Subject: Uncrewed catamaran for floating litter in marinas

Hello,

We run marinas where bottles, cups and bags collect between the berths. Staff now fish them out with nets from a dinghy. We want a small uncrewed battery catamaran that skims this litter, steered from a handset or following a route. We expect to take 25 a year. It should be a middle-priced work tool: cost matters, but so do days out of service.

It must clear a strip at least 550 mm wide and hold 68 kg of wet litter. At the quay one person, pushing with no more than 100 N, must bring the opening of the full catch clear of the water. Our davit then lifts the catch off. Nothing may spill, and the craft must stay upright.

Ready for work it may be at most 1.7 m wide and 2.8 m long. With everything needed to move it ashore it may weigh 160 kg. It goes down a slipway by hand, without a crane, and its running gear must stand on our flat trailer bed, which is 1.2 m wide.

We need 1.5 m/s with the collecting gear in place, and 16 hours at 0.7 m/s. It must turn on the spot between pontoons. An empty battery should be full again after 12 hours on a household outlet.

The water is salt, the sun is strong and the edges are shallow and rocky. Touching the bottom must not wreck anything costly or leave the craft stranded. Under water, a 12 mm test finger must not reach anything that cuts.

Anyone on the quay, or the person with the handset, must be able to stop it at once. It must still report its position after a stop. It also works at night, so it needs lights.

Regards,
Marina operations

## Design

Positions are in millimetres: X forward from the middle of the stern crossmember, Z up from the ground under the wheels.

**What the brief asks in forces**

The catch weighs 68 × 9.81 = 667 N once it leaves the water. Afloat, the craft weighs about 136 kg: 151 kg less roughly 15 kg of wheels and cradle. The hard cases are lifting the catch, full thrust pushing the bow up, and a rock under the stern.

**1. Let the catch float**

A conveyor and a deck bin would carry all 68 kg high up all day, and run a powered belt through litter. Instead, litter passes between the floats into a trailing net sock, where it floats until it is lifted.

- The sock's hoop is 518 × 288 inside and spans Z = 258 to 546. The water should stand near Z = 388.
- Two guides widen the intake to 654 between their tips.

**2. Lift it at the bow, not the stern**

Lifting at the stern looks natural for a towed sock, but it fails.

- With the load 200 behind the stern crossmember, the common centre of mass lies at (136 × 501 − 68 × 200) / 204 = X 267.
- Floats that end at X = −36 can centre at most 170 litres there, and 204 are needed. Reaching X = −98 they would centre 204, but wholly under water and with nothing left to right the craft, so somewhat longer floats don't save it.

So the hoop hangs under the front of the deck and swings forward through 100 degrees into the open bay between the bows. Two links tip it 68 degrees mouth up, so nothing should spill. The load then acts near X = 975, with float as far as X = 1,488.

**3. A worm and a crank**

- The load asks about 155 N m at the arm. A bare lever at 100 N would be 1.55 m long.
- A bought 60:1 worm gearbox, taken at one-third efficiency, needs 155 / 20 / 0.1 m = 78 N on a 100 mm crank, for 17 turns. It locks itself.
- A 2 mm brass pin in the crank shears at about 130 N, which is 260 N m at the arm.
- A 12 mm spring plunger, 70 from the pivot, keeps knocks off the worm. At 260 N m it carries 3.7 kN. Over the 2 mm gap and half the 8 mm plate that bends it with 3.7 kN × 6 mm / 170 mm³ = 131 MPa; even annealed 316 yields only at about 205.
- The gearbox rides on the shaft and is held by a torque arm with a rubber bush, so it needs no alignment with the welded frame.

**4. Four sealed floats on a welded frame**

- Each side has a straight module and a nose, rotomoulded in 5 mm HDPE. Were they empty, a puncture would flood one chamber of four. A nose can't carry its side alone, and a flooded one would take away 50 kg of lift × 9.81 × 0.42 m = 206 N m, more than the 175 that would remain with the full catch raised. So the moulder fills all four with foam through their vent holes: (0.25 + 2 × 0.05) m³ × 30 kg/m³ = 10.5 kg. The model draws the room that it fills, not the foam. With the bow pressed down, that weight acts some 40 ahead of the water's lift on it: 103 N × 0.04 m = 4 N m go, and 171 remain. With the stern down it helps a little, which the sums below leave out.
- The straight modules alone displace 2 × π × 0.211² × 0.894 m = 250 litres, against 204 kg loaded.
- The floats hang between 6061 channel rails on fourteen M10 bolts. The bolts clamp steel sleeves, not plastic. The moulded tunnels are 5 mm higher than the sleeves and longer away from the seam, so the plastic can shrink and grow.
- The front crossmember, a 40 × 40 × 3 tube, bears the lifting arm's pull. About 300 N m over 4,100 mm³ at a drilled section gives 73 MPa, against about 115 at which 6061-T6 yields beside a weld. How long the welds last under repeated lifts is to be worked out.

**5. Two fixed thrusters, pointed up**

A rudder cannot turn a stopped craft. One thruster behind each float can, and both stay clear of the sock when driving straight ahead.

- Each motor gives 28 A × 0.106 N m/A = 3 N m. I estimate 200 N of thrust each at rest.
- Level thrusters would pass 395 under the centre of mass: 400 N × 0.395 m = 158 N m, against an estimated greatest righting moment of 170.
- Tilted up 20 degrees, the line passes 115 under it, for 46 N m.
- The motors are flooded, so there is no shaft seal. A ceramic ball bearing takes the thrust.
- Grilles with 11 mm gaps cover the inlet. One slot of 11.5 passes the motor's lead.

**6. Feet that give way**

Each thruster hangs from two skegs that pivot on the leg.

- Forward thrust presses a rung against the leg.
- Reverse thrust, 200 N × 0.088 m = 18 N m, rests on an M6 nylon bolt.
- About 350 N on the skegs should shear that bolt. The foot swings back, then falls onto its rung, and the craft can still drive home ahead.
- Nothing gives way when the craft backs onto a rock. Skegs that ended under the ducts, at X = −251, would leave the blow to the printed outlet guards, which reach X = −358. So the skegs run on behind them to X = −376, and a third rung ties them at X = −306. An outlet guard comes off once its thruster has been slid out sideways, after four screws.

**7. Energy and stopping**

- Two 25.6 V, 75 Ah packs hold 3.84 kWh. They are a quarter of the mass afloat, so they hang under the front of the deck to keep the stern up. They slide out aft once their straps are opened and a low door is unscrewed.
- The drives draw at most 2 × 28 = 56 A through a contactor. The stop button, the handset's switch and a watchdog lie in series with its coil.
- The logic is fed ahead of the contactor, so position reports go on after a stop.

**8. Wheels that stay ashore**

The wheels sit inboard on a cradle, 848 over the axle ends. Two straps are opened and the craft floats off. Rubber chocks centre the floats when it comes back.

**Making 25 a year**

- Frame: sawn tube and channel, laser-cut plate, TIG-welded in a jig.
- Covers, deck, trays and bridge: 5052 sheet, laser-cut, folded where needed, then powder-coated or anodised.
- Floats: the only pieces with moulds of their own, 50 of each module a year, foamed by their moulder.
- Propellers, guards, motor bases and nose cones: printed PA12. An injection tool would not pay.
- Ducts and bushes: turned acetal.
- Shafts: turned 316.
- Bought: motors, ball bearings, gearbox, batteries, switchgear, sensors, lights, wheels, sock.

**Cables**

Each three-core thruster cable leaves the switch panel, crosses the stern beam and meets a plug pair under it. It then runs down the leg, with a bight that lets the foot kick up. The bridge comes off after four M12 plugs are undone.

**Assembly**

1. Weld the frame and set the rivet nuts.
2. Fit leg brackets, bow handles, arm, gearbox, hoop, links and tow bar.
3. Bolt in the floats.
4. Hang legs and thruster feet, then strap on the trolley.
5. Fit the battery tray, decks, bow caps and equipment tray.
6. Mount the electrics, strap in the packs and lay the cables.
7. Fit the bridge and sensors. Test propeller direction and every stop path.
8. Fit side covers and sock.

**Check against the brief**

| Target | Verdict |
|---|---|
| 25 a year | Not shown: it asks for a craft every two weeks, and the hours of welding, printing and assembly are to be worked out |
| Strip of 550 mm | Met: 654 mm |
| 68 kg, upright, no spilling | Missed in part: left alone, the craft should stay upright, with an estimated 171 N m of righting moment remaining, but a person leaning on it can turn it over until the floats are longer; spilling is to be tested |
| Opening clear of the water | To be tested; an estimated 60 mm when fully loaded |
| 100 N by hand | To be tested; about 80 N |
| Davit lifts the catch off | To be tested: four turn buttons are opened, a strap draws the sock's mouth shut, and the davit hoists it by that; strap and seams must bear 667 N |
| 1.7 × 2.8 m | Met as drawn: 1.52 × 2.51 m with the sock; the longer floats have 0.29 m left at the bow |
| 160 kg | 151 kg estimated, 10.5 of them foam; longer floats must fit into the 9 kg left; to be weighed |
| 1.2 m trailer bed | Met: 848 mm over the axles, 1,110 mm over the cradle's ties |
| Slipway by hand | To be tested; the four wheels have no brake, so a line from the cradle, turned round a bollard, must hold the craft back |
| 1.5 m/s | To be tested; about 1.8 estimated |
| 16 h at 0.7 m/s | To be tested; about 20 h estimated |
| Handset or route | Receiver, autopilot and GNSS provided; how well the craft keeps to a route is to be tested |
| Turning on the spot | To be tested; one thruster ahead, one astern, and the limp sock may swing against a guard |
| Charge in 12 h | 150 Ah / 15 A = 10 h with a 15 A charger for LiFePO4, set to 8 cells × 3.65 V = 29.2 V, which comes with the craft and stays ashore; the final taper is to be tested |
| Salt water and sun | To be tested: aluminium against stainless steel in salt, the plastics in strong sun, and the heat in the closed boxes |
| Grounding | To be tested; the feet give way only to knocks from ahead, not when the craft backs onto a rock. The skegs reach aft past the outlet guards and meet a broad rock first, but a narrow one beside them can still break a guard; what skegs and legs bear is to be tested |
| 12 mm finger | Met by size: widest opening 11.5 mm at the inlet, 11 mm between the outlet's rings; how far the thin vanes give is to be tested |
| Stop, position reports, lights | Lights and reports provided; the stop is missed in part: from the quay the button at the stern works only while the craft is within reach, otherwise only the handset stops it. Radio stop buttons along the quay must open the same coil circuit, and so must the loss of their signal; their number and range are to be worked out. Every stop path is tested on each craft |
| Middle price | Not costed; bought units, float moulds and labour must be priced before release |
| Days out of service | Not shown; repair times and the spares to keep ashore, such as nylon bolts, brass pins and guards, are to be worked out |

**Weak spots and trade-offs**

- The floats end at the stern, so about 25 kg pressed on the stern handles afloat turns the craft over: 245 N × 0.72 m = 176 N m. Those handles are for lines and carrying. Afloat, the craft is stopped first and held by the bow, but with the full catch raised 171 N m / 0.79 m = 216 N there turns it over too. The floats must reach further out at both ends, until a leaning person can do neither; lengths, within 2.8 m and 160 kg, room for the legs behind them and trim are to be worked out.
- With the noses held against a quay, full thrust trims the craft by the stern, an estimated 6 degrees at most, so the controllers ramp thrust over 3 s.
- Small pieces can slip between guides and floats, where the gap is about 35 mm at the waterline and wider below. A soft lip on each guide must close it; the model has none yet.

The model that follows has neither the longer floats nor the quay buttons yet. Both hold up its release.

design.py (build123d, millimetres) builds the pieces and their assembly, and ends with product, the parts list, where each made piece names the folder of its shop programs. Its other words: bodies: what moves as one, the first standing still; joins: how the copies of a body hold; joints: a tree, each at 0 in the pose drawn; after: joints that move first; holds_by: the pair that keeps a setting, or hand, or load; stops: copies that meet at the end of a range; loops: pins that close a linkage; couples: gears, screws, belts and cables; followers: pushed along until they touch; rolls: how it runs on the floor; order: each copy with the way it comes from, and how far; show: about six seconds of the product at work; along: threaded on before the wire is fixed; flexes: a piece that bends as the hinge; carries: the load of its use; yearly: how many are made in a year; spec: the ratings, loads, sizes and flows of such a product; drives: what moves each axis; tools: tool points with their payload; balances: it walks, flies, swims or balances; unit: two parts of one bought reducer or screw; harnesses: wires and cables with their ends, holds and runs, cut to length. Part 1 of 5:

FILE: design.py
"""Litter-skimming catamaran. X forward from the stern crossmember, Y to port, Z up from the ground under the wheels."""
import math

from build123d import *


# Floats
FLOAT_Y, FLOAT_Z, FLOAT_R = 550, 430, 211
STERN_X, STRAIGHT_L, NOSE_L = -36, 900, 624
SEAM_X = STERN_X + STRAIGHT_L
FLOAT_WALL = 5
RIM_R, EDGE_R, ROOT_R, TIP_R = 12, 10, 4, 40
BAND_L, BAND_R = 100, 212
NOSE_ROWS = [(88, 210), (236, 183), (366, 149), (496, 112), (NOSE_L, 72)]  # station, radius
NOSE_BACK = 209  # the level back of the nose, above the float's axis
STRAIGHT_RIBS, NOSE_RIBS = (83, 291, 588, 798), (42, 239)
RIB_W, RIB_TOP, RIB_FOOT = 34, (99, 203), (140, 130)  # half width, height
CREST_W, CREST_TOP, CREST_R = 54, 272, 10  # 3 clear of rails and saddles
STRAIGHT_CREST, NOSE_CREST = (26, 870), (22, 350)
STRAIGHT_BOLTS, NOSE_BOLTS = (800, 570, 340, 110), (56, 186, 316)
SLEEVE_D, SLEEVE_WALL = 15, 2
# The tunnels are 5 higher than their sleeves, and the longer the further they lie from the seam: that takes the moulding's 1% and its growth in the sun
TUNNEL, TUNNEL_GROWTH, TUNNEL_R, TUNNEL_MOUTH_R = (SLEEVE_D + 1, SLEEVE_D + 5), 0.035, 7, 9
RIDGE_PITCH, RIDGE_R, RIDGE_H, RIDGE_L = 76, 60, 5, 280  # interleaved ridges key the modules together
VENT_X = 150

# Frame
PLATE, TUBE, TUBE_WALL, TUBE_R = 8, 40, 3, 4
FRAME_TOP = 812
FRAME_UNDER, CROSS_Z = FRAME_TOP - TUBE, FRAME_TOP - TUBE / 2
STERN_CROSS_W, STERN_CROSS_L, CROSS_L = 80, 1130, 1140
MID_X, FRONT_X = 485, 685
RAIL_H, RAIL_W, RAIL_GAP = 60, 20, 60
RAIL_CLEAR, RAIL_PAD = 3, (1220, 15, 10)  # foam strips under the rails take the lift of the floats, and press them down on their sleeves
RAIL_Z = FLOAT_Z + BAND_R + RAIL_CLEAR + RAIL_H / 2
RAIL_TOP = RAIL_Z + RAIL_H / 2
RAIL_X0, RAIL_X1 = -STERN_CROSS_W / 2, 1265
FLOAT_BOLT_X = [STERN_X + x for x in STRAIGHT_BOLTS] + [SEAM_X + x for x in NOSE_BOLTS]
FLOAT_GRIP = RAIL_GAP + 2 * TUBE_WALL  # the bolts clamp the sleeves between the rails, which are welded with these in place
SADDLE = (70, 84)
POST_H = FRAME_UNDER - RAIL_TOP - PLATE
TRANSOM_X, TRANSOM_Z = RAIL_X0 - PLATE, (640, 790)  # a float that is moulded long passes under it
BOW_POST_X, BOW_POST_Z = 1265, (648, 745)
BEARER, BEARER_WALL, BEARER_X0 = 25, 2, 8
BEARER_IN_Y, BEARER_OUT_Y = 260, 535
BEARER_AFT_X = BEARER_X0 + BEARER / 2
INNER_SCREW_X, OUTER_SCREW_X, AFT_SCREW_Y = (270, 475), (22, 682), 344
RIVET_NUT = {6: (9, 14), 8: (11, 16)}  # hole, length

# Tow bar: 30 x 60 profile; its 8 mm slots take a tow eye or a water probe
BAR_W, BAR_H, BAR_X0, BAR_X1 = 30, 60, -166, STERN_CROSS_W / 2
BAR_Z = FRAME_UNDER - PLATE - BAR_H / 2
BAR_SLOT = [(4.1, 0), (4.1, 2.2), (8.2, 2.2), (8.2, 4.6), (3.8, 9)]  # half width, depth
BAR_CORE, BAR_VOID = 6.8, (20, 10)
BAR_BOLT_X = (-28, 28)

# Covers
SKIN, SHEET, HEAVY_SHEET = 2, 3, 5
BEND_R = {SKIN: 2.5, SHEET: 4, HEAVY_SHEET: 6.5}
COVER_Z, COVER_HEM_Z = FRAME_TOP + BEARER + SKIN, 645
COVER_X0, COVER_KNEE_X, COVER_CREASE_X = -4, 509, 790
COVER_IN_Y, COVER_OUT_Y = 242, 570
COVER_LEAN, COVER_TOE, COVER_LIP = 19, 1.5, 20
COVER_NOSE = [(1238, 765, 14), (1248, COVER_HEM_Z, 8), (1216, COVER_HEM_Z, 3), (1216, 635, 3)]  # x, z, corner radius
DECK_Z = FRAME_TOP + SHEET
CAP_X0, CAP_KNEE_X, CAP_X1 = 668, 800, 1240
CAP_Z0, CAP_Z1, CAP_HEM_Z = DECK_Z + SKIN, 758, 611
CAP_Y0, CAP_Y1 = 380, 452
CAP_SCREW, CAP_SIDE_SCREW = (FRONT_X, 485), (1180, 748)
DECK_WING_X, DECK_WING_Y, DECK_NOTCH_Y, DECK_SEAM = 754, 512, 260, (669, 671)
DECK_SCREWS = [(x, 213) for x in (22, MID_X, FRONT_X)]
BEAM_X0, BEAM_X1, BEAM_SLOPE = -43, 2, 57
BEAM_NOTCH, BEAM_WING = (209, 776), (277, 731)  # half width, height
BEAM_SCREWS = [(-17, y) for y in (-510, -220, 220, 510)]

# Bridge and what stands on it
ROOF_Z, ROOF_X0, ROOF_X1, BRIDGE_Y = 960, 25, 720, 185
LIP_Z, BRIDGE_FOOT_Z, BRIDGE_FOOT_W = 937, DECK_Z + SHEET, 50
BRIDGE_LEGS = (115, 528, 620)
VISOR_X, VISOR_Z, VISOR_RETURN = 787, 824, 110
BRIDGE_SCREWS, BRIDGE_FOOT_SCREW = [(58, 835), (604, 835)], (585, 222)
HATCH_X, HATCH = 690, (42, 54)
CAMERA_DROP, CAMERA_TILT, CAMERA_PITCH = 34, 15, 36  # the bracket's bend, down the visor; the lens looks so far below level
CAMERA_BRACKET, LENS_DROP, CAMERA_WINDOW = (56, 24, 46), 27, 70  # width, foot and tab
LIGHT_X, LIGHT_Y, LIGHT, LIGHT_PITCH = 662, 164, (100, 18, 10), 76
CASE_WALL, CASE_BOSS, CASE_R, POCKET_R = 4, 14, 8, 5
CASE_THREAD = 11
GASKET, GASKET_SET, GASKET_STOP = 3, 2, 7  # soft closed-cell EPDM: free, squeezed down to its stops, their diameter
SENSOR_X, SENSOR_BOX, SENSOR_LID = 505, (228, 156, 42), 6
SENSOR_LID_Z = ROOF_Z + SENSOR_BOX[2] + GASKET_SET
SENSOR_TOP = SENSOR_LID_Z + SENSOR_LID
SENSOR_GLANDS, SENSOR_VENT = [(0, 0), (-46, 52)], (84, 60)
ANTENNAS = [(-77, -58), (-77, 58)]
LIDAR_FOOT_D, LIDAR_BASE_H, LIDAR_PCD, LIDAR_LEAD_D = 62, 30, 44, 12
LIDAR_Z = SENSOR_TOP + GASKET_SET
SMA_D, SMA_THREAD, SMA_NUT = 6.35, 13, 2  # 1/4-36
STALK_D, STALK_WALL, STALK_R, STALK_BEND = 18, 2, 45, 45
STALK_Y, STALK_Z, STALK_RISE, STALK_REACH = -108, 848, 100, 36
STALK_X = ROOF_X0 - SHEET - STALK_D / 2
STALK_FOOT, STALK_FOOT_Z, STALK_PITCH, STALK_FORK = (86, 30), 865, 48, 27

# Legs and handles
LEG_X, LEG, LEG_TOP = -95, (50, 60), 728
LEG_Z = 285
LEG_BOLT_Z, BRACKET_Z, BRACKET_BOLT_Z, BRACKET_PITCH = (641, 690), 625, (652, 740), 28
LEG_CLIP_Z = (560, 480)
CHEEK_Y = LEG[1] / 2 + 0.25 + HEAVY_SHEET  # the bolts draw the cheeks in onto leg and sleeves
HANDLE_D, HANDLE_PITCH, HANDLE_R, HANDLE_THREAD = 14, 48, 16, 82
STERN_HANDLE_X, STERN_HANDLE_L, STERN_HANDLE_Z = -55, 170, 690
BOW_HANDLE_X, BOW_HANDLE_L, BOW_HANDLE_Z = 1221, 219, 701
HANDLE_SLEEVE = (22, 3.5)  # diameter, wall: keeps the nuts from crushing the tubes
ANODE_Z, ANODE = 352, (40, 80, 14)

# Kick-up feet. Each thruster stands behind two skegs, which pivot on the leg; thrust presses their upper rung against it.
# About 350 N on the skegs shear a nylon bolt, and they swing back above the keel
KICK_Z, SHEAR_Z, SHEAR_D = 370, 320, 6
SKEG_BACK, SKEG_WINDOW, SKEG_KNEE, SKEG_TOE, SKEG_TAIL = 34, 110, (-90, 108), (-305, 82), (-376, 126)  # the window lets the inlet guard come off over the nose cone
RUNG_D, RUNG_L = 16, 2 * (CHEEK_Y - HEAVY_SHEET)
RUNGS = [(LEG_X - (LEG[0] + RUNG_D) / 2, LEG_Z + 10), (SKEG_KNEE[0] - 12, SKEG_KNEE[1] + 20), (SKEG_TOE[0] - 1, SKEG_TOE[1] + 11)]

# Thrusters, along their own axis, which points forward and up, so that it passes only 115 under the centre of mass
THRUSTER_X, THRUSTER_Z, THRUSTER_TILT = -250, 220, 20
PAD_Y, PAD_HOLES, FOOT = 94, (30, 76), (100, 84)
PROP_R, PROP_PITCH, BLADES, HUB_R = 80, 160, 3, 35
BLADE_ROWS = [(24, 40, 7), (42, 54, 5.5), (58, 60, 4.4), (70, 52, 3.4), (PROP_R - 1.5, 30, 2.4)]  # radius, chord, thickness
DUCT_R, DUCT_OUT_R, INLET_Z, OUTLET_Z, LIP_R = 82, 98, 50, -76, 4
BELL, TAIL = (6, 24), (12, 56)  # rise and length of the inlet and of the tail
SPIDER_R, SPIDER_NOTCH, SPIDER_SEAT_Z = 91, 14.5, 40
BASE_Z, BEARING_TUBE_D, BEARING_TUBE_Z = 30, 20, -26
STATOR_D, STATOR_Z = 53, (-22, 23)
ROTOR_D, ROTOR_Z, SHAFT_D, ROTOR_PITCH = 63, (-36, 25), 10, 30
PROP_END_Z, SPINNER_Z, COOLING_PITCH, CONE_PITCH, LEAD_Z = -40, -88, 44, 52, 65
GUARD_RINGS, GUARD_VANE, GUARD_RIM, GUARD_SPOKES, GUARD_SLOT = (37, 50, 63, 76), (8, 2), 4, 8, 11.5
OUTLET_RING, FINGER_ANGLE, FINGER_SCREW_Z = 26, 9, -12
BEARING = (8, 22, 7)  # 608: bore, outside, width
BEARING_Z, COLLAR = INLET_Z - BEARING[2], (16, 8)
INSERT = {4: (5.6, 8), 6: (8, 12)}  # heat-set inserts: their maker's hole, and length
BUSH_SEAT, BUSH_PRESS = 14, 0.1  # pressing closes a bush's bore by about as much; each flange is trapped, so no bush can creep out
THRUSTER_BUSH = (SHAFT_D + 0.2, BUSH_SEAT + BUSH_PRESS, 12, 18, 2)  # bore, outside, length, flange, its thickness

# Bag arm and hoop. Lowered, the hoop stands upright under the front of the deck. Raised, it lies mouth up in the open bay between the bows,
# 200 above the water, and the sock is hoisted up through it
PIVOT_X, PIVOT_Z, ARM_L, ARM_REST, ARM_SWING = 780, 670, 240, 30, 100
HOOP, HOOP_R, HOOP_BAND, HOOP_AFT, HOOP_GAP = (530, 300), 60, (6, 60), -45, 1
SIDE_GAP, SHIM, END_PLAY = 11, 3, 0.5  # shim packs, picked from 0 to 6 thick, take up the scatter of the weldments
HORN_Y = HOOP[0] / 2 + PLATE
ARM_Y, ARM_HUB_R, ARM_END_R = HORN_Y + SIDE_GAP, 34, 20
LUG_Y = ARM_Y + PLATE + SIDE_GAP
ARM_TUBE_D, ARM_TUBE_WALL, PIVOT_D, PIVOT_SEAT = 40, 6, 30, 36
PIVOT_PIN_D, PIVOT_IN, PIVOT_OUT, DRIVE_OUT = PIVOT_D - 0.05, 55, 24, 81  # the shafts' lengths in the tube and beyond it
CROSS_PIN_D, CROSS_PIN_DEPTHS = 8, (22, 42)
KEY, KEY_AT, KEYWAY = (8, 7, 40), 57, (4, 3.3)  # two keys DIN 6885 A; depths in shaft and hub
GEAR_RATIO, GEAR_CASE, GEAR_PCD, GEAR_THREAD = 60, (96, 50), 70, 14  # ISO 5211 flange F07
GEAR_HUB_D, GEAR_Z, WORM_OFFSET, WORM, WORM_SHAFT_D = 46, (10, 34), 50, (20, 40), 15
WIDE_WASHER = (10.5, 30, 2.5)  # ISO 7093 M10: bore, outside, thickness
# The gearbox rides on the shaft, and a torque arm holds it by a rubber bush: it follows the shaft however the lug stands.
ANCHOR_R, ANCHOR_AT, ANCHOR_EYE_R, ANCHOR_BUSH = 200, 170, 22, (10, 25, 12, 14)  # bore, outside, lengths of the outer and the inner sleeve
TORQUE_ARM_Y = LUG_Y + PLATE + WIDE_WASHER[2] + (ANCHOR_BUSH[3] + PLATE) / 2  # its outer face
CRANK_X, CRANK_Y, CRANK_Z = PIVOT_X - WORM_OFFSET, TORQUE_ARM_Y + GEAR_CASE[1] - sum(GEAR_Z) / 2, 826
CRANK_R, CRANK_HUB, CRANK_PIN_D = 100, (28, 26), 2  # the brass pin shears at 130 N on the handle, 260 N m at the arm
LOCK_R, LOCK_AT, LOCK_M, LOCK_D, LOCK_PULL, LOCK_THREAD = 70, 35, 20, 12, 12, 28
LOCK_HOLE, LOCK_EAR_R, LOCK_NUT = LOCK_D + 1, 18, (30, 10)  # the nut's flats and height
LOCK_SLOTS = [(0, 1), (ARM_SWING - 2, ARM_SWING)]  # the arm's angles at which the plunger drops in; the loaded arm lags behind the gearbox's stop
# The links tip the hoop back 68 degrees as it rises. The arm's and the link's pin count from the hoop's middle, the link's top from the arm's pivot.
HORN_AT, HEEL_AT, HORN_L, HORN_EAR_R = (120, 60), (-85, -60), 175, 22
LINK_AT, LINK_W, LINK_EYE_R = (-40, -75), 22, 17
ARM_END = (ARM_L * math.sin(math.radians(ARM_REST)), -ARM_L * math.cos(math.radians(ARM_REST)))
HOOP_X, HOOP_Z = PIVOT_X + ARM_END[0] - HORN_AT[0], PIVOT_Z + ARM_END[1] - HORN_AT[1]
LINK_X, LINK_Z = PIVOT_X + LINK_AT[0], PIVOT_Z + LINK_AT[1]
PIVOT_BUSH = (PIVOT_D + 0.4, PIVOT_SEAT + BUSH_PRESS, PLATE, 42, SIDE_GAP - SHIM - END_PLAY)  # short and easy: it runs with its lug 1 degree askew
# Each pin of the linkage is a sleeve that a through bolt clamps between wide washers. Its shims are shared out between both ends of the bush,
# always 6 in all, so that the end play stays the same.
EYE_SEAT = 20
HOOP_BUSH = (SLEEVE_D + 0.3, EYE_SEAT + BUSH_PRESS, PLATE, 26, SIDE_GAP - WIDE_WASHER[2] - SHIM - END_PLAY)
PIN_SLEEVE_L = PLATE + HOOP_BUSH[4] + 2 * (SHIM + END_PLAY)
SOCK_ROWS = [(-50, 0, 252, 137, 7), (-155, -40, 222, 98, 4), (-810, -30, 190, 104, 3), (-950, 32, 166, 122, 2.5), (-1055, 44, 152, 120, 2.2),
             (-1475, 88, 148, 114, 2), (-1685, 115, 174, 84, 2), (-1790, 130, 196, 9, 4)]  # station, rise, half width, half height, fullness
HEM, SOCK_PIN_Y = 2, 180
STRANDS, MESHES, THROAT_MESHES, TWINE_R = 32, 50, 6, 2.4  # the 5 mm mesh is drawn coarser
GUIDE_X, GUIDE_H, GUIDE_FORE, GUIDE_PITCH = HORN_L - 15, 160, (100, -62), 110

# Launching trolley: a cradle that the craft floats off once two buckles are opened
WHEEL_D, WHEEL_W, WHEEL_OFFSET, HUB_L = 250, 70, 11, 75
WHEEL_X = (-108, 992)  # the aft wheels keep skegs and ducts off the ground up to 25 degrees of tilt
CARRIER_Y, SKID, SKID_OVER = LUG_Y + PLATE / 2, (30, 60), 30
CROSS_TIE, CROSS_TIE_X, CROSS_TIE_L = (40, 30), (60, 810), 1110
CHOCK, CHOCK_H, CHOCK_Y, CHOCK_PITCH, CHOCK_FLOOR = (110, 60), (56, 27), 495, 70, 10
LASHING_X, LASHING_Z, LASHING_SLOT = 475, 742, (34, 8)
AXLE_Z = WHEEL_D / 2
CHOCK_Z = AXLE_Z + SKID[1] / 2 + CROSS_TIE[1]
AXLE_D, AXLE_L, AXLE_COLLAR, AXLE_SHANK, AXLE_PIN = 19.9, 102, (27, 10.5), SKID[0], 92.5
AXLE_THREAD, AXLE_PILOT, LINCHPIN_HOLE = 17, 22, 4.7

# Batteries, in BCI group 31 cases. They hang under the front of the deck, so that the craft floats only a little down by the stern
BATTERY, BATTERY_Y, BATTERY_TRAY_Z, BATTERY_SOCKET_Z = (329, 215, 172), 108.5, 590, 125
BATTERY_TRAY_X, BATTERY_TRAY_Y, BATTERY_LIP = (418, 753), 221, 30
BATTERY_X, BATTERY_SCREW_Y = BATTERY_TRAY_X[0] + BATTERY[0] / 2, BATTERY_TRAY_Y + 19
DOOR_Z, DOOR_SCREW_Z, STRAP_PITCH = (BATTERY_TRAY_Z, 684), (622, 670), 130

# Equipment tray
TRAY_Y, TRAY_WALL_Z, TRAY_X0, TRAY_X1 = BRIDGE_Y - SHEET, 862, 6, BRIDGE_LEGS[2]
TRAY_SLOTS, TRAY_SLOT, TRAY_HOLE_PITCH = (173, 265, 391, 518), (14, 5), 12  # each slot has three holes ahead of it
PANEL_X, PANEL_Y, PANEL_TOP = 44, (-62, 170), 930
PANEL_SCREWS, TRAY_SCREWS = [(19, -35), (19, 100)], [(MID_X, -160), (MID_X, 160)]
ISOLATOR, STOP, INLET = (100, 874), (22, 898), (-32, 868)  # y, z
ESC_X, ESC_Y, ESC, ESC_PITCH, MOTOR_CABLE_Z = 215, (52, 148), (90, 44, 38), 104, 838
CONTROL, CONTROL_BOX, MOUNT_H = (205, -100), (140, 110, 58), 10
CONTROL_Z = DECK_Z + MOUNT_H
CONTROL_LID_Z = CONTROL_Z + CONTROL_BOX[2] + GASKET_SET
GLAND_Z, SIDE_GLAND, SIDE_SOCKETS, FRONT_GLANDS, CONTROL_VENT_Y = 46, -35, (0, 35), (-5, 25), 27
BULKHEAD_H = 13
BOARD, BOARD_HOLES, SPACER_H = (106, 80, 1.6), (96, 70), 6
BOARD_Z = CONTROL_Z + CASE_WALL + SPACER_H
FUSE_BLOCKS, FUSE_PITCH = [(355, -146), (340, 112)], 76
CONTACTOR, CONTACTOR_PITCH = (420, 32), 68
SHUNT, SHUNT_PITCH = (385, -35), 112
LOGIC_FUSE, LOGIC_PITCH = (335, 25), 62
COMPUTER, COMPUTER_CASE, COMPUTER_HOLES = (560, -55), (110, 160, 62), (70, 176)
PACK_GROMMETS = [(442, -150), (442, -85)]
TIE_BRIDGES = [(360, -98, 90), (320, 160, 45), (425, 85, 30), (440, -10, 0), (306, -52, 0), (195, 5, 90), (185, 100, 90), (305, 68, 60),
               (294, -112, 0), (245, -18, 90), (160, -18, 90)]  # x, y, angle
TIE_MOUNTS, TIE_MOUNT_H = [(280, 38, 0), (350, 38, 0), (330, -30, 0), (470, -40, 0), (600, -40, 0), (636, -85, 90), (636, 85, 90)], 4.5

CLEAR = {3: 3.4, 4: 4.5, 5: 5.5, 6: 6.6, 8: 9, 10: 11, 12: 12.5}
SNUG_M10 = 10.2  # holes of the bolts that carry pivots
TAP_DRILL = {3: 2.5, 4: 3.3, 5: 4.2, 6: 5, 8: 6.8, 20: 18.5}  # M20 x 1.5
CLINCH = {4: (5.4, 7.9, 2), 5: (6.4, 8.7, 2), 6: (8.7, 11, 4)}  # shank, body, height
FORE, AFT, PORT, STARBOARD, UP, DOWN = (1, 0, 0), (-1, 0, 0), (0, 1, 0), (0, -1, 0), (0, 0, 1), (0, 0, -1)
SIDES = (-1, 1)  # starboard, port
ON, UNDER = (Align.CENTER, Align.CENTER, Align.MIN), (Align.CENTER, Align.CENTER, Align.MAX)


# ---------------------------------------------------------------- places and features

def seat(point, up=UP, across=None):
    """A place on a face, its Z pointing out of the work."""
    return Location(Plane(point, x_dir=across or (PORT if abs(Vector(up).X) > 0.5 else FORE), z_dir=up))


def lifted(places, by):
    return [p * Pos(0, 0, by) for p in places]


def behind(places, grip):
    """The places on the far face of a wall."""
    return [p * Pos(0, 0, -grip) * Rot(180, 0, 0) for p in places]


def within(frames, places):
    return [f * p for f in frames for p in places]


def pair(pitch, z=0, turn=0):
    return [Rot(0, 0, turn) * Pos(s * pitch / 2, 0, z) for s in SIDES]


def four(size, z=0):
    return [Pos(a * size[0] / 2, b * size[1] / 2, z) for a in SIDES for b in SIDES]


def polar(radius, angle):
    return radius * math.cos(math.radians(angle)), radius * math.sin(math.radians(angle))


def outline(*corners):
    """A polygon through (x, y) or (x, y, corner radius)."""
    if sum(a[0] * b[1] - a[1] * b[0] for a, b in zip(corners, corners[1:] + corners[:1])) < 0:
        corners = corners[::-1]
    with BuildSketch() as sketch:
        Polygon(*[c[:2] for c in corners], align=None)
        for c in corners:
            if len(c) > 2 and c[2]:
                fillet(sketch.vertices().sort_by_distance((c[0], c[1], 0))[0], c[2])
    return sketch.sketch


def sector(radius, start, sweep):
    with BuildSketch() as sketch:
        with BuildLine():
            rim = CenterArc((0, 0), radius, start, sweep)
            Polyline(rim @ 1, (0, 0), rim @ 0)
        make_face()
    return sketch.sketch


def holes(places, d, depth):
    with Locations(*places):
        Cylinder(d / 2, depth, align=UNDER, mode=Mode.SUBTRACT)


def disc(d, z0, z1, mode=Mode.ADD):
    with Locations((0, 0, z0)):
        Cylinder(d / 2, z1 - z0, align=ON, mode=mode)


def hexagon(flats, z0, z1, mode=Mode.ADD):
    with BuildSketch(Plane.XY.offset(z0)) as sketch:
        RegularPolygon(flats / 2, 6, major_radius=False)
    extrude(sketch.sketch, z1 - z0, mode=mode)


def slab(length, width, radius, z0, z1, mode=Mode.ADD):
    with BuildSketch(Plane.XY.offset(z0)) as sketch:
        RectangleRounded(length, width, radius)
    extrude(sketch.sketch, z1 - z0, mode=mode)


def box_section(w, h, wall=TUBE_WALL, radius=TUBE_R):
    with BuildSketch() as sketch:
        RectangleRounded(w, h, radius)
        RectangleRounded(w - 2 * wall, h - 2 * wall, radius - wall, mode=Mode.SUBTRACT)
    return sketch.sketch


def folded(t, base, *flanges):
    """Folded sheet from the sharp corners (x, y, z[, radius]) of its outer face. The base runs anticlockwise as seen from
    outside; the first two corners of each flange lie on an edge of an earlier facet. Bends get their radius and reliefs."""
    r, loops, planes, faces, bends = BEND_R[t], [], [], [], []
    for facet in (base, *flanges):
        loop = [(Vector(c[:3]), c[3] if len(c) > 3 else 0) for c in facet]
        a, b = loop[0][0], loop[1][0]
        for k, parent in enumerate(loops):
            for (p, _), (q, _) in zip(parent, parent[1:] + parent[:1]):
                if all((v - p).length + (v - q).length < (q - p).length + 1e-5 for v in (a, b)):
                    bends.append((k, len(loops), p, q, sorted((v - p).length for v in (a, b))))
                    loop = loop[::-1] if (b - a).dot(q - p) > 0 else loop
        normal = sum((p.cross(q) for (p, _), (q, _) in zip(loop, loop[1:] + loop[:1])), Vector())
        plane = Plane(a, x_dir=b - a, z_dir=normal)
        loops.append(loop)
        planes.append(plane)
        faces.append(plane * outline(*[(*tuple(plane.to_local_coords(p))[:2], radius) for p, radius in loop]).face())
    tangents = []
    for parent, child, p, q, (u0, u1) in bends:
        near, far = Plane(p, x_dir=q - p, z_dir=planes[parent].z_dir), Plane(q, x_dir=p - q, z_dir=planes[child].z_dir)
        angle, convex, length = near.z_dir.get_angle(far.z_dir), far.y_dir.dot(near.z_dir) < 0, (q - p).length
        back = (r + t * convex) * math.tan(math.radians(angle / 2))
        deep = back + 1.5 * t
        left = [(-4 * t, back), (-4 * t, -1)] if u0 < 4 * t else [(u0, back), (u0, deep, t / 2), (u0 - 1.5 * t, deep, t / 2), (u0 - 1.5 * t, -1)]
        right = [(length + 4 * t, -1), (length + 4 * t, back)] if u1 > length - 4 * t else [(u1 + 1.5 * t, -1), (u1 + 1.5 * t, deep, t / 2), (u1, deep, t / 2), (u1, back)]
        faces[parent] = (faces[parent] - near * outline(*left, *right).face()).face()
        faces[child] = (faces[child] - far * outline((-length, -1), (2 * length, -1), (2 * length, back), (-length, back)).face()).face()
        tangents.append((parent, child, near, far, angle, convex, back))
    solids = [Solid.extrude(face, plane.z_dir * -t) for face, plane in zip(faces, planes)]
    for parent, child, near, far, angle, convex, back in tangents:
        spans = [[near.to_local_coords(Vector(v)).X for v in faces[k].vertices() if abs(side.to_local_coords(Vector(v)).Y - back) < 1e-4]
                 for k, side in ((parent, near), (child, far))]
        u0, u1 = max(map(min, spans)), min(map(max, spans))
        edge = Face(Wire.make_polygon([near.from_local_coords(c) for c in ((u0, back, 0), (u1, back, 0), (u1, back, -t), (u0, back, -t))]))
        solids.append(Solid.revolve(edge, angle, Axis(near.from_local_coords((0, back, -r - t if convex else r)), near.z_dir.cross(far.z_dir))))
    return solids[0].fuse(*solids[1:], tol=1e-4)


def cover_side(x, z, inside=0):
    """The point at x and z on the port cover's leaning side, or so far inside it; ahead of the crease the side toes in."""
    lean, toe = math.radians(COVER_LEAN), math.radians(COVER_TOE)
    return x, COVER_OUT_Y + (COVER_Z - z) * math.tan(lean) - (max(x - COVER_CREASE_X, 0) * math.tan(toe) + inside / math.cos(toe)) / math.cos(lean), z


def cap_side_seat(side):
    x, z = CAP_SIDE_SCREW
    at, ahead, above = (Vector(p[0], side * p[1], p[2]) for p in (cover_side(x, z), cover_side(x + 1, z), cover_side(x, z + 1)))
    return seat(at, (above - at).cross(ahead - at) * side, tuple(ahead - at))


def case_screws(size, z, posts=False):
    """Lid screws of a box: in its corner bosses, and in the posts of its long sides."""
    span = (size[0] - CASE_BOSS, size[1] - CASE_BOSS)
    return four(span, z) + (pair(span[1], z, 90) if posts else [])


def case_pockets(size, posts=False):
    """Middle, length and width of the pockets that leave walls, bosses and posts."""
    length, width = size[:2]
    half = (length - 3 * CASE_BOSS) / 2
    bays = [(s * (half + CASE_BOSS) / 2, half) for s in SIDES] if posts else [(0, length - 2 * CASE_BOSS)]
    return [(0, length - 2 * CASE_WALL, width - 2 * CASE_BOSS)] + [(x, bay, width - 2 * CASE_WALL) for x, bay in bays]


def case_room(size, posts=False):
    with BuildSketch() as sketch:
        for x, length, width in case_pockets(size, posts):
            with Locations((x, 0)):
                RectangleRounded(length, width, POCKET_R)
    return sketch.sketch


VISOR_FALL = Vector(VISOR_X - ROOF_X1, 0, VISOR_Z - ROOF_Z).normalized()
VISOR_SEAT = seat(Vector(ROOF_X1, 0, ROOF_Z) + VISOR_FALL * CAMERA_DROP, VISOR_FALL.cross(Vector(PORT)))
CAMERA_TAB = Pos(0, 0, -SHEET) * Rot(VISOR_FALL.get_angle(Vector(DOWN)) + CAMERA_TILT, 0, 0)
LENS_SEAT = CAMERA_TAB * Pos(0, -LENS_DROP, 0)
CAMERA_SEAT = VISOR_SEAT * LENS_SEAT
VISOR_SCREWS = within([Pos(0, CAMERA_BRACKET[1] - 9)], pair(CAMERA_PITCH))
SENSOR_SEAT, CONTROL_SEAT = Pos(SENSOR_X, 0, ROOF_Z), Pos(*CONTROL, CONTROL_Z)
LIGHT_SEATS = [Pos(LIGHT_X, s * LIGHT_Y, ROOF_Z) for s in SIDES]
LIDAR_HOLES = [Pos(*polar(LIDAR_PCD / 2, a)) for a in (0, 120, 240)]
SPIDER = [Rot(0, 0, a) for a in (45, 135, 225, 315)]
PAD_SEATS = within([seat((0, PAD_Y, 0), PORT)], four(PAD_HOLES))
CONTROL_GLANDS = [seat((-CONTROL_BOX[0] / 2, 0, GLAND_Z), AFT), seat((SIDE_GLAND, CONTROL_BOX[1] / 2, GLAND_Z), PORT),
                  *[seat((CONTROL_BOX[0] / 2, y, GLAND_Z), FORE) for y in FRONT_GLANDS]]
CONTROL_SOCKETS = [seat((x, CONTROL_BOX[1] / 2, GLAND_Z), PORT) for x in SIDE_SOCKETS]
CONTROL_VENT = seat((-CONTROL_BOX[0] / 2, CONTROL_VENT_Y, GLAND_Z), AFT)
UNIT_FEET = [Pos(x, y, DECK_Z) * foot for (x, y), feet in (
    *[((ESC_X, y), pair(ESC_PITCH)) for y in ESC_Y], *[(at, pair(FUSE_PITCH)) for at in FUSE_BLOCKS], (CONTACTOR, pair(CONTACTOR_PITCH)),
    (SHUNT, pair(SHUNT_PITCH)), (LOGIC_FUSE, pair(LOGIC_PITCH)), (COMPUTER, four(COMPUTER_HOLES))) for foot in feet]
UNIT_FOOT_H, SOCKET_H = 4, 3
STALK_GROMMET = seat((ROOF_X0, STALK_Y, 837), AFT)


# ---------------------------------------------------------------- floats

def float_rib(inset):
    (top_w, top_z), (foot_w, foot_z) = RIB_TOP, RIB_FOOT
    with BuildPart() as rib:
        with BuildSketch(Plane.YZ):
            Polygon((-foot_w, foot_z), (foot_w, foot_z), (top_w, top_z), (-top_w, top_z), align=None)
            if inset:
                offset(amount=-inset, kind=Kind.INTERSECTION)
        extrude(amount=RIB_W / 2 - inset, both=True)
        fillet(rib.edges(), EDGE_R - inset)
    return rib.part


def float_crest(span, bolts, inset):
    """The first bolt lies beside the seam, and locates the module."""
    tunnel_z = RAIL_Z - FLOAT_Z + (SLEEVE_D - TUNNEL[1]) / 2
    with BuildPart() as crest:
        with Locations((sum(span) / 2, 0, CREST_TOP - inset)):
            Box(span[1] - span[0] - 2 * inset, CREST_W - 2 * inset, 100, align=UNDER)
        fillet(crest.edges(), CREST_R - inset)
        with BuildSketch(Plane.XZ):
            for x in bolts:
                with Locations((x, tunnel_z)):
                    RectangleRounded(TUNNEL[0] + round(TUNNEL_GROWTH * abs(x - bolts[0])) + 2 * inset, TUNNEL[1] + 2 * inset, TUNNEL_R + inset)
        extrude(amount=CREST_W, both=True, mode=Mode.SUBTRACT)
        fillet([edge for flank in crest.faces().filter_by(Axis.Y) for mouth in flank.inner_wires() for edge in mouth.edges()], TUNNEL_MOUTH_R - inset)
    return crest.part


def float_top(hull, ribs, crest, bolts, inset):
    """Adds the crest that stands between the rails, and the ribs under them."""
    rib = float_rib(inset)
    bosses = [float_crest(crest, bolts, inset), *[Pos(x, 0, 0) * rib for x in ribs]]
    with BuildPart() as part:
        add(hull)
        add(bosses)
        fillet(new_edges(hull, *bosses, combined=part.part), ROOT_R + inset)
    return part.part


def float_ridge(inset):
    """Stands out from X = 0 toward +X."""
    with BuildPart() as ridge:
        with Locations((RIDGE_H - RIDGE_R, 0, 0)):
            Cylinder(RIDGE_R - inset, RIDGE_L - 2 * inset, rotation=(90, 0, 180))
        fillet(ridge.edges().filter_by(GeomType.CIRCLE), TIP_R - inset)
        split(bisect_by=Plane.YZ.offset(-RIM_R))
    return ridge.part


def straight_body(inset=0):
    """The straight module's outside, or with an inset the room in it."""
    ridge, length = float_ridge(inset), STRAIGHT_L - RIDGE_H - 1
    with BuildPart() as part:
        with BuildSketch(Plane.YZ.offset(inset).rotated((-90, 0, 0))):
            Circle(FLOAT_R - inset)
        extrude(amount=length - 2 * inset)
        fillet(part.edges().filter_by(GeomType.CIRCLE), RIM_R - inset)
        with Locations(*[(length, 0, k * RIDGE_PITCH) for k in (-1, 0, 1)]):
            add(ridge)
    return float_top(part.part, STRAIGHT_RIBS, STRAIGHT_CREST, STRAIGHT_BOLTS, inset)


def nose_taper(inset):
    """Circles under one level back: the keel sweeps up to a blunt tip."""
    with BuildPart() as taper:
        for x, radius in NOSE_ROWS:
            tip = inset * (x == NOSE_L)
            radius += 0.3 * tip - 1.07 * inset  # keeps the wall even on the slope
            with BuildSketch(Plane((x - tip, 0, NOSE_BACK - inset - radius), x_dir=DOWN, z_dir=FORE)):
                Circle(radius)
        loft()
        fillet(taper.faces().sort_by(Axis.X)[-1].edges(), TIP_R - inset)
    return taper.part


def nose_body(inset=0):
    taper, ridge = nose_taper(inset), float_ridge(inset)
    with BuildPart() as part:
        with BuildSketch(Plane.YZ.offset(inset).rotated((-90, 0, 0))):
            Circle(BAND_R - inset)
        extrude(amount=BAND_L + RIM_R - 2 * inset)
        fillet(part.edges().filter_by(GeomType.CIRCLE), RIM_R - inset)
        band = part.part
        add(taper)
        fillet(new_edges(band, taper, combined=part.part), ROOT_R + inset)
        with Locations(*[Pos(0, 0, s * RIDGE_PITCH / 2) * Rot(0, 0, 180) for s in SIDES]):
            add(ridge)
    return float_top(part.part, NOSE_RIBS, NOSE_CREST, NOSE_BOLTS, inset)


def hollow_float(body):
    """Its moulder fills the room with closed-cell foam of 30 kg/m3 through the vent's hole; the foam is left off"""
    outside, room = body(), body(FLOAT_WALL)
    with BuildPart() as part:
        add(outside)
        holes([Pos(VENT_X, 0, CREST_TOP)], 12, FLOAT_WALL + 2)  # M12 x 1.5 vent
        add(room, mode=Mode.SUBTRACT)
    return part.part


def make_straight_float():
    return hollow_float(straight_body)


def make_nose_float():
    return hollow_float(nose_body)


def sleeve(length):
    with BuildPart() as part:
        disc(SLEEVE_D, -length, 0)
        holes([Pos()], SLEEVE_D - 2 * SLEEVE_WALL, length)
    return part.part


def make_float_sleeve():
    return sleeve(RAIL_GAP)


# ---------------------------------------------------------------- frame
# Holes of sawn pieces are rows of (places, diameter, depth).

def rivet_holes(places, size=6, wall=TUBE_WALL):
    return places, RIVET_NUT[size][0], wall + 1


def cross_top(points):
    return [Pos(x, y, TUBE / 2) for x, y in points]


def cross_under(points):
    return [seat((x, y, -TUBE / 2), DOWN) for x, y in points]


CLIP_SCREWS = [(-28, y) for y in (-450, -232, 232, 450)]
LEG_CLIPS = [seat((LEG[0] / 2, 0, z - LEG_Z), FORE) for z in LEG_CLIP_Z]
TRAY_HANGERS = cross_under([(0, s * BATTERY_SCREW_Y) for s in SIDES])
STERN_CROSS_HOLES = [
    rivet_holes(cross_top(BEAM_SCREWS + PANEL_SCREWS + [(DECK_SCREWS[0][0], s * DECK_SCREWS[0][1]) for s in SIDES]) + cross_under(CLIP_SCREWS)),
    rivet_holes(cross_under([(x, 0) for x in BAR_BOLT_X]), 8)]
MID_CROSS_HOLES = [rivet_holes(cross_top([(0, y) for _, y in TRAY_SCREWS] + [(0, s * DECK_SCREWS[1][1]) for s in SIDES]) + TRAY_HANGERS)]
FRONT_CROSS_HOLES = [rivet_holes(cross_top([(0, s * y) for y in (DECK_SCREWS[2][1], CAP_SCREW[1]) for s in SIDES]) + TRAY_HANGERS)]
INNER_BEARER_L, OUTER_BEARER_L = MID_X + TUBE / 2 - BEARER_X0, FRONT_X + TUBE / 2 - BEARER_X0
AFT_BEARER_L = BEARER_OUT_Y - BEARER_IN_Y - BEARER
INNER_BEARER_HOLES, OUTER_BEARER_HOLES, AFT_BEARER_HOLES = (
    [rivet_holes([Pos(x - start, 0, BEARER / 2) for x in screws], wall=BEARER_WALL)]
    for start, screws in ((BEARER_X0, INNER_SCREW_X), (BEARER_X0, OUTER_SCREW_X), (BEARER_IN_Y + BEARER / 2, [AFT_SCREW_Y])))
BOW_POST_H = BOW_POST_Z[1] - BOW_POST_Z[0]
BOW_POST_HOLES = [([seat((LEG[0] / 2, 0, BOW_HANDLE_Z - BOW_POST_Z[0] + s * HANDLE_PITCH / 2), FORE) for s in SIDES], HANDLE_SLEEVE[0], LEG[0])]
LEG_HOLES = [
    rivet_holes([seat((-LEG[0] / 2, 0, ANODE_Z - LEG_Z), AFT), *LEG_CLIPS]),
    ([seat((LEG[0] / 2, 0, STERN_HANDLE_Z - LEG_Z + s * HANDLE_PITCH / 2), FORE) for s in SIDES], HANDLE_SLEEVE[0], LEG[0]),
    ([seat((0, LEG[1] / 2, z - LEG_Z), PORT) for z in (*LEG_BOLT_Z, KICK_Z)], SLEEVE_D + 0.25, LEG[1]),
    ([seat((0, s * LEG[1] / 2, SHEAR_Z - LEG_Z), (0, s, 0)) for s in SIDES], CLEAR[SHEAR_D], TUBE_WALL + 1)]
CROSS_TIE_HOLES = [rivet_holes(within(pair(2 * CHOCK_Y, CROSS_TIE[1] / 2, 90), pair(CHOCK_PITCH)))]
POST_VENT = [([seat((-TUBE / 2, 0, 15), AFT)], 4, TUBE_WALL + 1)]
SKID_L = WHEEL_X[1] - WHEEL_X[0] + 2 * SKID_OVER
SKID_HOLES = [([seat((x, SKID[0] / 2, 0), PORT) for x in (SKID_OVER, SKID_L - SKID_OVER)], 20, SKID[0])]
BAR_HOLES = [([Pos(x - BAR_X0, 0, BAR_H / 2) for x in BAR_BOLT_X], 8.5, BAR_H)]


def sawn_tube(plane, section, length, drilled, wall=TUBE_WALL):
    profile = plane * box_section(*section, wall)
    with BuildPart() as part:
        extrude(profile, length, dir=plane.z_dir)
        for row in drilled:
            holes(*row)
    return part.part


def make_stern_crossmember():
    return sawn_tube(Plane.XZ.offset(-STERN_CROSS_L / 2), (STERN_CROSS_W, TUBE), STERN_CROSS_L, STERN_CROSS_HOLES)


def make_middle_crossmember():
    return sawn_tube(Plane.XZ.offset(-CROSS_L / 2), (TUBE, TUBE), CROSS_L, MID_CROSS_HOLES)


def make_front_crossmember():
    return sawn_tube(Plane.XZ.offset(-CROSS_L / 2), (TUBE, TUBE), CROSS_L, FRONT_CROSS_HOLES)


def make_inner_bearer():
    return sawn_tube(Plane.YZ, (BEARER, BEARER), INNER_BEARER_L, INNER_BEARER_HOLES, BEARER_WALL)


def make_outer_bearer():
    return sawn_tube(Plane.YZ, (BEARER, BEARER), OUTER_BEARER_L, OUTER_BEARER_HOLES, BEARER_WALL)


def make_aft_bearer():
    return sawn_tube(Plane.YZ, (BEARER, BEARER), AFT_BEARER_L, AFT_BEARER_HOLES, BEARER_WALL)


def make_post():
    return sawn_tube(Plane.XY, (TUBE, TUBE), POST_H, POST_VENT)


def make_bow_post():
    return sawn_tube(Plane.XY, LEG, BOW_POST_H, BOW_POST_HOLES)


RAIL_HOLES = ([seat((x - RAIL_X0, 0, 0), STARBOARD) for x in FLOAT_BOLT_X], CLEAR[10], TUBE_WALL)


def make_float_rail():
    """A channel with its back on Y = 0."""
    with BuildPart() as part:
        with BuildSketch(Plane.YZ):
            Rectangle(RAIL_W, RAIL_H, align=(Align.MIN, Align.CENTER))
            with Locations((TUBE_WALL, 0)):
                Rectangle(RAIL_W, RAIL_H - 2 * TUBE_WALL, align=(Align.MIN, Align.CENTER), mode=Mode.SUBTRACT)
        extrude(amount=RAIL_X1 - RAIL_X0)
        holes(*RAIL_HOLES)
    return part.part


def make_rail_pad():
    """Drawn free; the float's back squeezes it by about a quarter."""
    with BuildPart() as part:
        Box(*RAIL_PAD, align=UNDER)
    return part.part


def make_saddle():
    with BuildPart() as part:
        slab(*SADDLE, 4, 0, PLATE)
    return part.part


def make_transom():
    """Closes a pair of rails, and carries the stern crossmember and the leg."""
    height = TRANSOM_Z[1] - TRANSOM_Z[0]
    shape = outline((-56, 0, 6), (56, 0, 6), (56, height, 6), (-14, height, 4), (-32, height - 30, 10), (-56, 70, 10))
    with BuildPart() as part:
        extrude(shape, PLATE)
        holes(within([Pos(0, z - TRANSOM_Z[0], PLATE) for z in BRACKET_BOLT_Z], pair(BRACKET_PITCH)), CLEAR[8], PLATE)
    return part.part


LUG_TAP, ANCHOR = Pos(*polar(LOCK_R, LOCK_AT), PLATE), polar(ANCHOR_R, ANCHOR_AT)
LUG_HOLES = ([Pos(*LINK_AT, PLATE), Pos(*ANCHOR, PLATE)], SNUG_M10, PLATE)


def make_pivot_lug():
    """Hangs from the middle and the front crossmember, which share the arm's moment; the pivot is its origin."""
    top, front, aft, (x, z) = FRAME_UNDER - PIVOT_Z, FRONT_X + TUBE / 2 - PIVOT_X, LASHING_X - PIVOT_X - 30, LINK_AT
    shape = outline((aft, top, 6), (aft, top - 48, 10), (x - 4, z - 28, 24), (40, -36, 40), (82, 22, 20), (82, 66, 20), (front, top))
    window = outline((ANCHOR[0] + 35, top - 24, 8), (ANCHOR[0] + 35, 0, 8), (x - 35, -46, 8), (x - 35, top - 24, 8))
    with BuildPart() as part:
        with BuildSketch():
            add(shape)
            add(window, mode=Mode.SUBTRACT)
            with Locations((LASHING_X - PIVOT_X, LASHING_Z + LASHING_SLOT[1] / 2 - PIVOT_Z)):
                SlotOverall(*LASHING_SLOT, mode=Mode.SUBTRACT)
        extrude(amount=PLATE)
        holes([Pos(0, 0, PLATE)], PIVOT_SEAT, PLATE)
        holes(*LUG_HOLES)
        holes([LUG_TAP], LOCK_M, PLATE)
    return part.part


def tow_bar_outline():
    """Corners of the slotted profile: two slots in each side, one in top and bottom."""
    slot = [(-u, v) for u, v in BAR_SLOT] + BAR_SLOT[::-1]
    corners = []
    for (cos, sin), half, reach, middles in (((1, 0), BAR_W / 2, BAR_H / 2, [0]), ((0, 1), BAR_H / 2, BAR_W / 2, [-BAR_W / 2, BAR_W / 2]),
                                             ((-1, 0), BAR_W / 2, BAR_H / 2, [0]), ((0, -1), BAR_H / 2, BAR_W / 2, [-BAR_W / 2, BAR_W / 2])):
        side = [(-half, -reach)] + [(m + u, v - reach) for m in middles for u, v in slot]
        corners += [(u * cos - v * sin, u * sin + v * cos) for u, v in side]
    return corners


def make_tow_bar():
    with BuildPart() as part:
        with BuildSketch(Plane.YZ):
            Polygon(*tow_bar_outline(), align=None)
            Rectangle(*BAR_VOID, mode=Mode.SUBTRACT)
            with Locations(*pair(BAR_W, turn=90)):
                Circle(BAR_CORE / 2, mode=Mode.SUBTRACT)
        extrude(amount=BAR_X1 - BAR_X0)
        holes(*BAR_HOLES[0])
    return part.part


def make_tow_bar_pad():
    with BuildPart() as part:
        slab(STERN_CROSS_W, BAR_W, 3, 0, PLATE)
        holes([Pos(x, 0, PLATE) for x in BAR_BOLT_X], CLEAR[8], PLATE)
    return part.part


# ---------------------------------------------------------------- covers, deck and bridge

COVER_SCREWS = [(x, BEARER_IN_Y) for x in INNER_SCREW_X] + [(x, BEARER_OUT_Y) for x in OUTER_SCREW_X] + [(BEARER_AFT_X, AFT_SCREW_Y)]


def make_port_cover():
    z, lip_y = COVER_Z, COVER_OUT_Y - 5
    sheet = folded(
        SKIN,
        [(COVER_X0, COVER_IN_Y, z), (COVER_KNEE_X, COVER_IN_Y, z, 10), (COVER_CREASE_X, COVER_OUT_Y, z), (COVER_X0, COVER_OUT_Y, z)],
        [cover_side(COVER_X0, z), cover_side(COVER_CREASE_X, z), cover_side(COVER_CREASE_X, COVER_HEM_Z), (*cover_side(COVER_X0, COVER_HEM_Z), 12)],
        [cover_side(COVER_CREASE_X, COVER_HEM_Z), cover_side(COVER_CREASE_X, z - 7), *[(*cover_side(x, h), r) for x, h, r in COVER_NOSE]],
        [(COVER_X0, COVER_IN_Y, z), (COVER_X0, lip_y, z), (COVER_X0, lip_y, z - COVER_LIP, 3), (COVER_X0, COVER_IN_Y, z - COVER_LIP, 3)])
    with BuildPart() as part:
        add(sheet)
        holes([Pos(x, y, z) for x, y in COVER_SCREWS] + [cap_side_seat(1)], CLEAR[6] + 0.4, SKIN)
    return part.part


def make_starboard_cover():
    return mirror(make_port_cover(), Plane.XZ)

def make_port_bow_cap():
    def top_z(x):
        return CAP_Z0 + (CAP_Z1 - CAP_Z0) * (x - CAP_KNEE_X) / (CAP_X1 - CAP_KNEE_X)

    def inner(x, z=None):
        return x, CAP_Y0 + (CAP_Y1 - CAP_Y0) * (x - CAP_KNEE_X) / (CAP_X1 - CAP_KNEE_X), z or top_z(x)

    def outer(x, drop=0):
        return cover_side(x, top_z(x) - drop, SKIN)

    x0, x1, out_y, step_x = CAP_KNEE_X + 5, CAP_X1 - 6, outer(CAP_KNEE_X)[1], FRONT_X + 30
    y0, y1, sill, eye = CAP_Y1 + 6, outer(CAP_X1)[1] - 6, RAIL_TOP + 5, BOW_HANDLE_Z + HANDLE_PITCH / 2 + 9
    sheet = folded(
        SKIN,
        [inner(CAP_KNEE_X), inner(CAP_X1), outer(CAP_X1), outer(CAP_KNEE_X)],
        [(CAP_KNEE_X, CAP_Y0 + 6, CAP_Z0), (CAP_KNEE_X, out_y - 6, CAP_Z0), (step_x, out_y - 6, CAP_Z0, 4), (step_x, DECK_WING_Y, CAP_Z0, 4),
         (CAP_X0, DECK_WING_Y, CAP_Z0, 4), (CAP_X0, CAP_Y0 + 6, CAP_Z0, 4)],
        [inner(x0), inner(x1), (*inner(x1, CAP_HEM_Z), 10), (*inner(x0, CAP_HEM_Z - 15), 10)],
        [outer(x0), outer(x1), (*outer(x1, 32), 4), (*outer(x0, 32), 4)],
        [(CAP_X1, y0, CAP_Z1), (CAP_X1, y1, CAP_Z1), (CAP_X1, y1, sill, 4), (CAP_X1, FLOAT_Y + 8, sill, 2), (CAP_X1, FLOAT_Y + 8, eye, 7),
         (CAP_X1, FLOAT_Y - 8, eye, 7), (CAP_X1, FLOAT_Y - 8, sill, 2), (CAP_X1, y0, sill, 4)])
    with BuildPart() as part:
        add(sheet)
        holes([Pos(*CAP_SCREW, CAP_Z0)], CLEAR[6] + 0.4, SKIN)
        holes(lifted([cap_side_seat(1)], -SKIN / 2), CLINCH[6][0], 2 * SKIN)
    return part.part


def make_starboard_bow_cap():
    return mirror(make_port_bow_cap(), Plane.XZ)


BRIDGE_FOOT_SEATS = [Pos(BRIDGE_FOOT_SCREW[0], s * BRIDGE_FOOT_SCREW[1], BRIDGE_FOOT_Z) for s in SIDES]


def deck_sheet(half, screws):
    extrude(outline(*half, *[(x, -y, r) for x, y, r in half[::-1]]), SHEET)
    holes([Pos(x, s * y, SHEET) for x, y in screws for s in SIDES], CLEAR[6] + 0.4, SHEET)


def make_deck_plate():
    edge, well_x, well_y = COVER_IN_Y, TRAY_X1 + 3, BRIDGE_Y + 1
    half = [(well_x, well_y, 2), (BEARER_X0, well_y, 3), (BEARER_X0, edge, 3), (COVER_KNEE_X + 5, edge, 3), (COVER_KNEE_X + 5, 290, 10), (CAP_X0 - 8, DECK_WING_Y, 10),
            (DECK_SEAM[0], DECK_WING_Y, 2)]
    with BuildPart() as part:
        deck_sheet(half, DECK_SCREWS[:2])
        holes(lifted(BRIDGE_FOOT_SEATS, -DECK_Z), CLINCH[6][0], SHEET)
    return part.part


def make_fore_deck():
    """Butts on the deck plate over the front crossmember."""
    half = [(DECK_SEAM[1], DECK_WING_Y, 2), (DECK_WING_X, DECK_WING_Y, 6), (DECK_WING_X, DECK_NOTCH_Y, 20), (FRONT_X + TUBE / 2, DECK_NOTCH_Y, 4)]
    with BuildPart() as part:
        deck_sheet(half, [DECK_SCREWS[2], CAP_SCREW])
        holes([Pos(CRANK_X, CRANK_Y, SHEET)], WORM_SHAFT_D + 9, SHEET)
    return part.part


def make_stern_beam():
    def slope(y, z, radius=0):
        return BEAM_X0 - (DECK_Z - z) / math.tan(math.radians(BEAM_SLOPE)), y, z, radius

    end = STERN_CROSS_L / 2
    half = [(end, BEAM_WING[1], 10), (*BEAM_WING, 6), (*BEAM_NOTCH, 6)]
    sheet = folded(
        SHEET,
        [(BEAM_X0, -end, DECK_Z), (BEAM_X1, -end, DECK_Z, 3), (BEAM_X1, end, DECK_Z, 3), (BEAM_X0, end, DECK_Z)],
        [slope(-end, DECK_Z), slope(end, DECK_Z), *[slope(*c) for c in half], *[slope(-y, z, r) for y, z, r in half[::-1]]])
    with BuildPart() as part:
        add(sheet)
        holes([Pos(x, y, DECK_Z) for x, y in BEAM_SCREWS], CLEAR[6] + 0.4, SHEET)
    return part.part
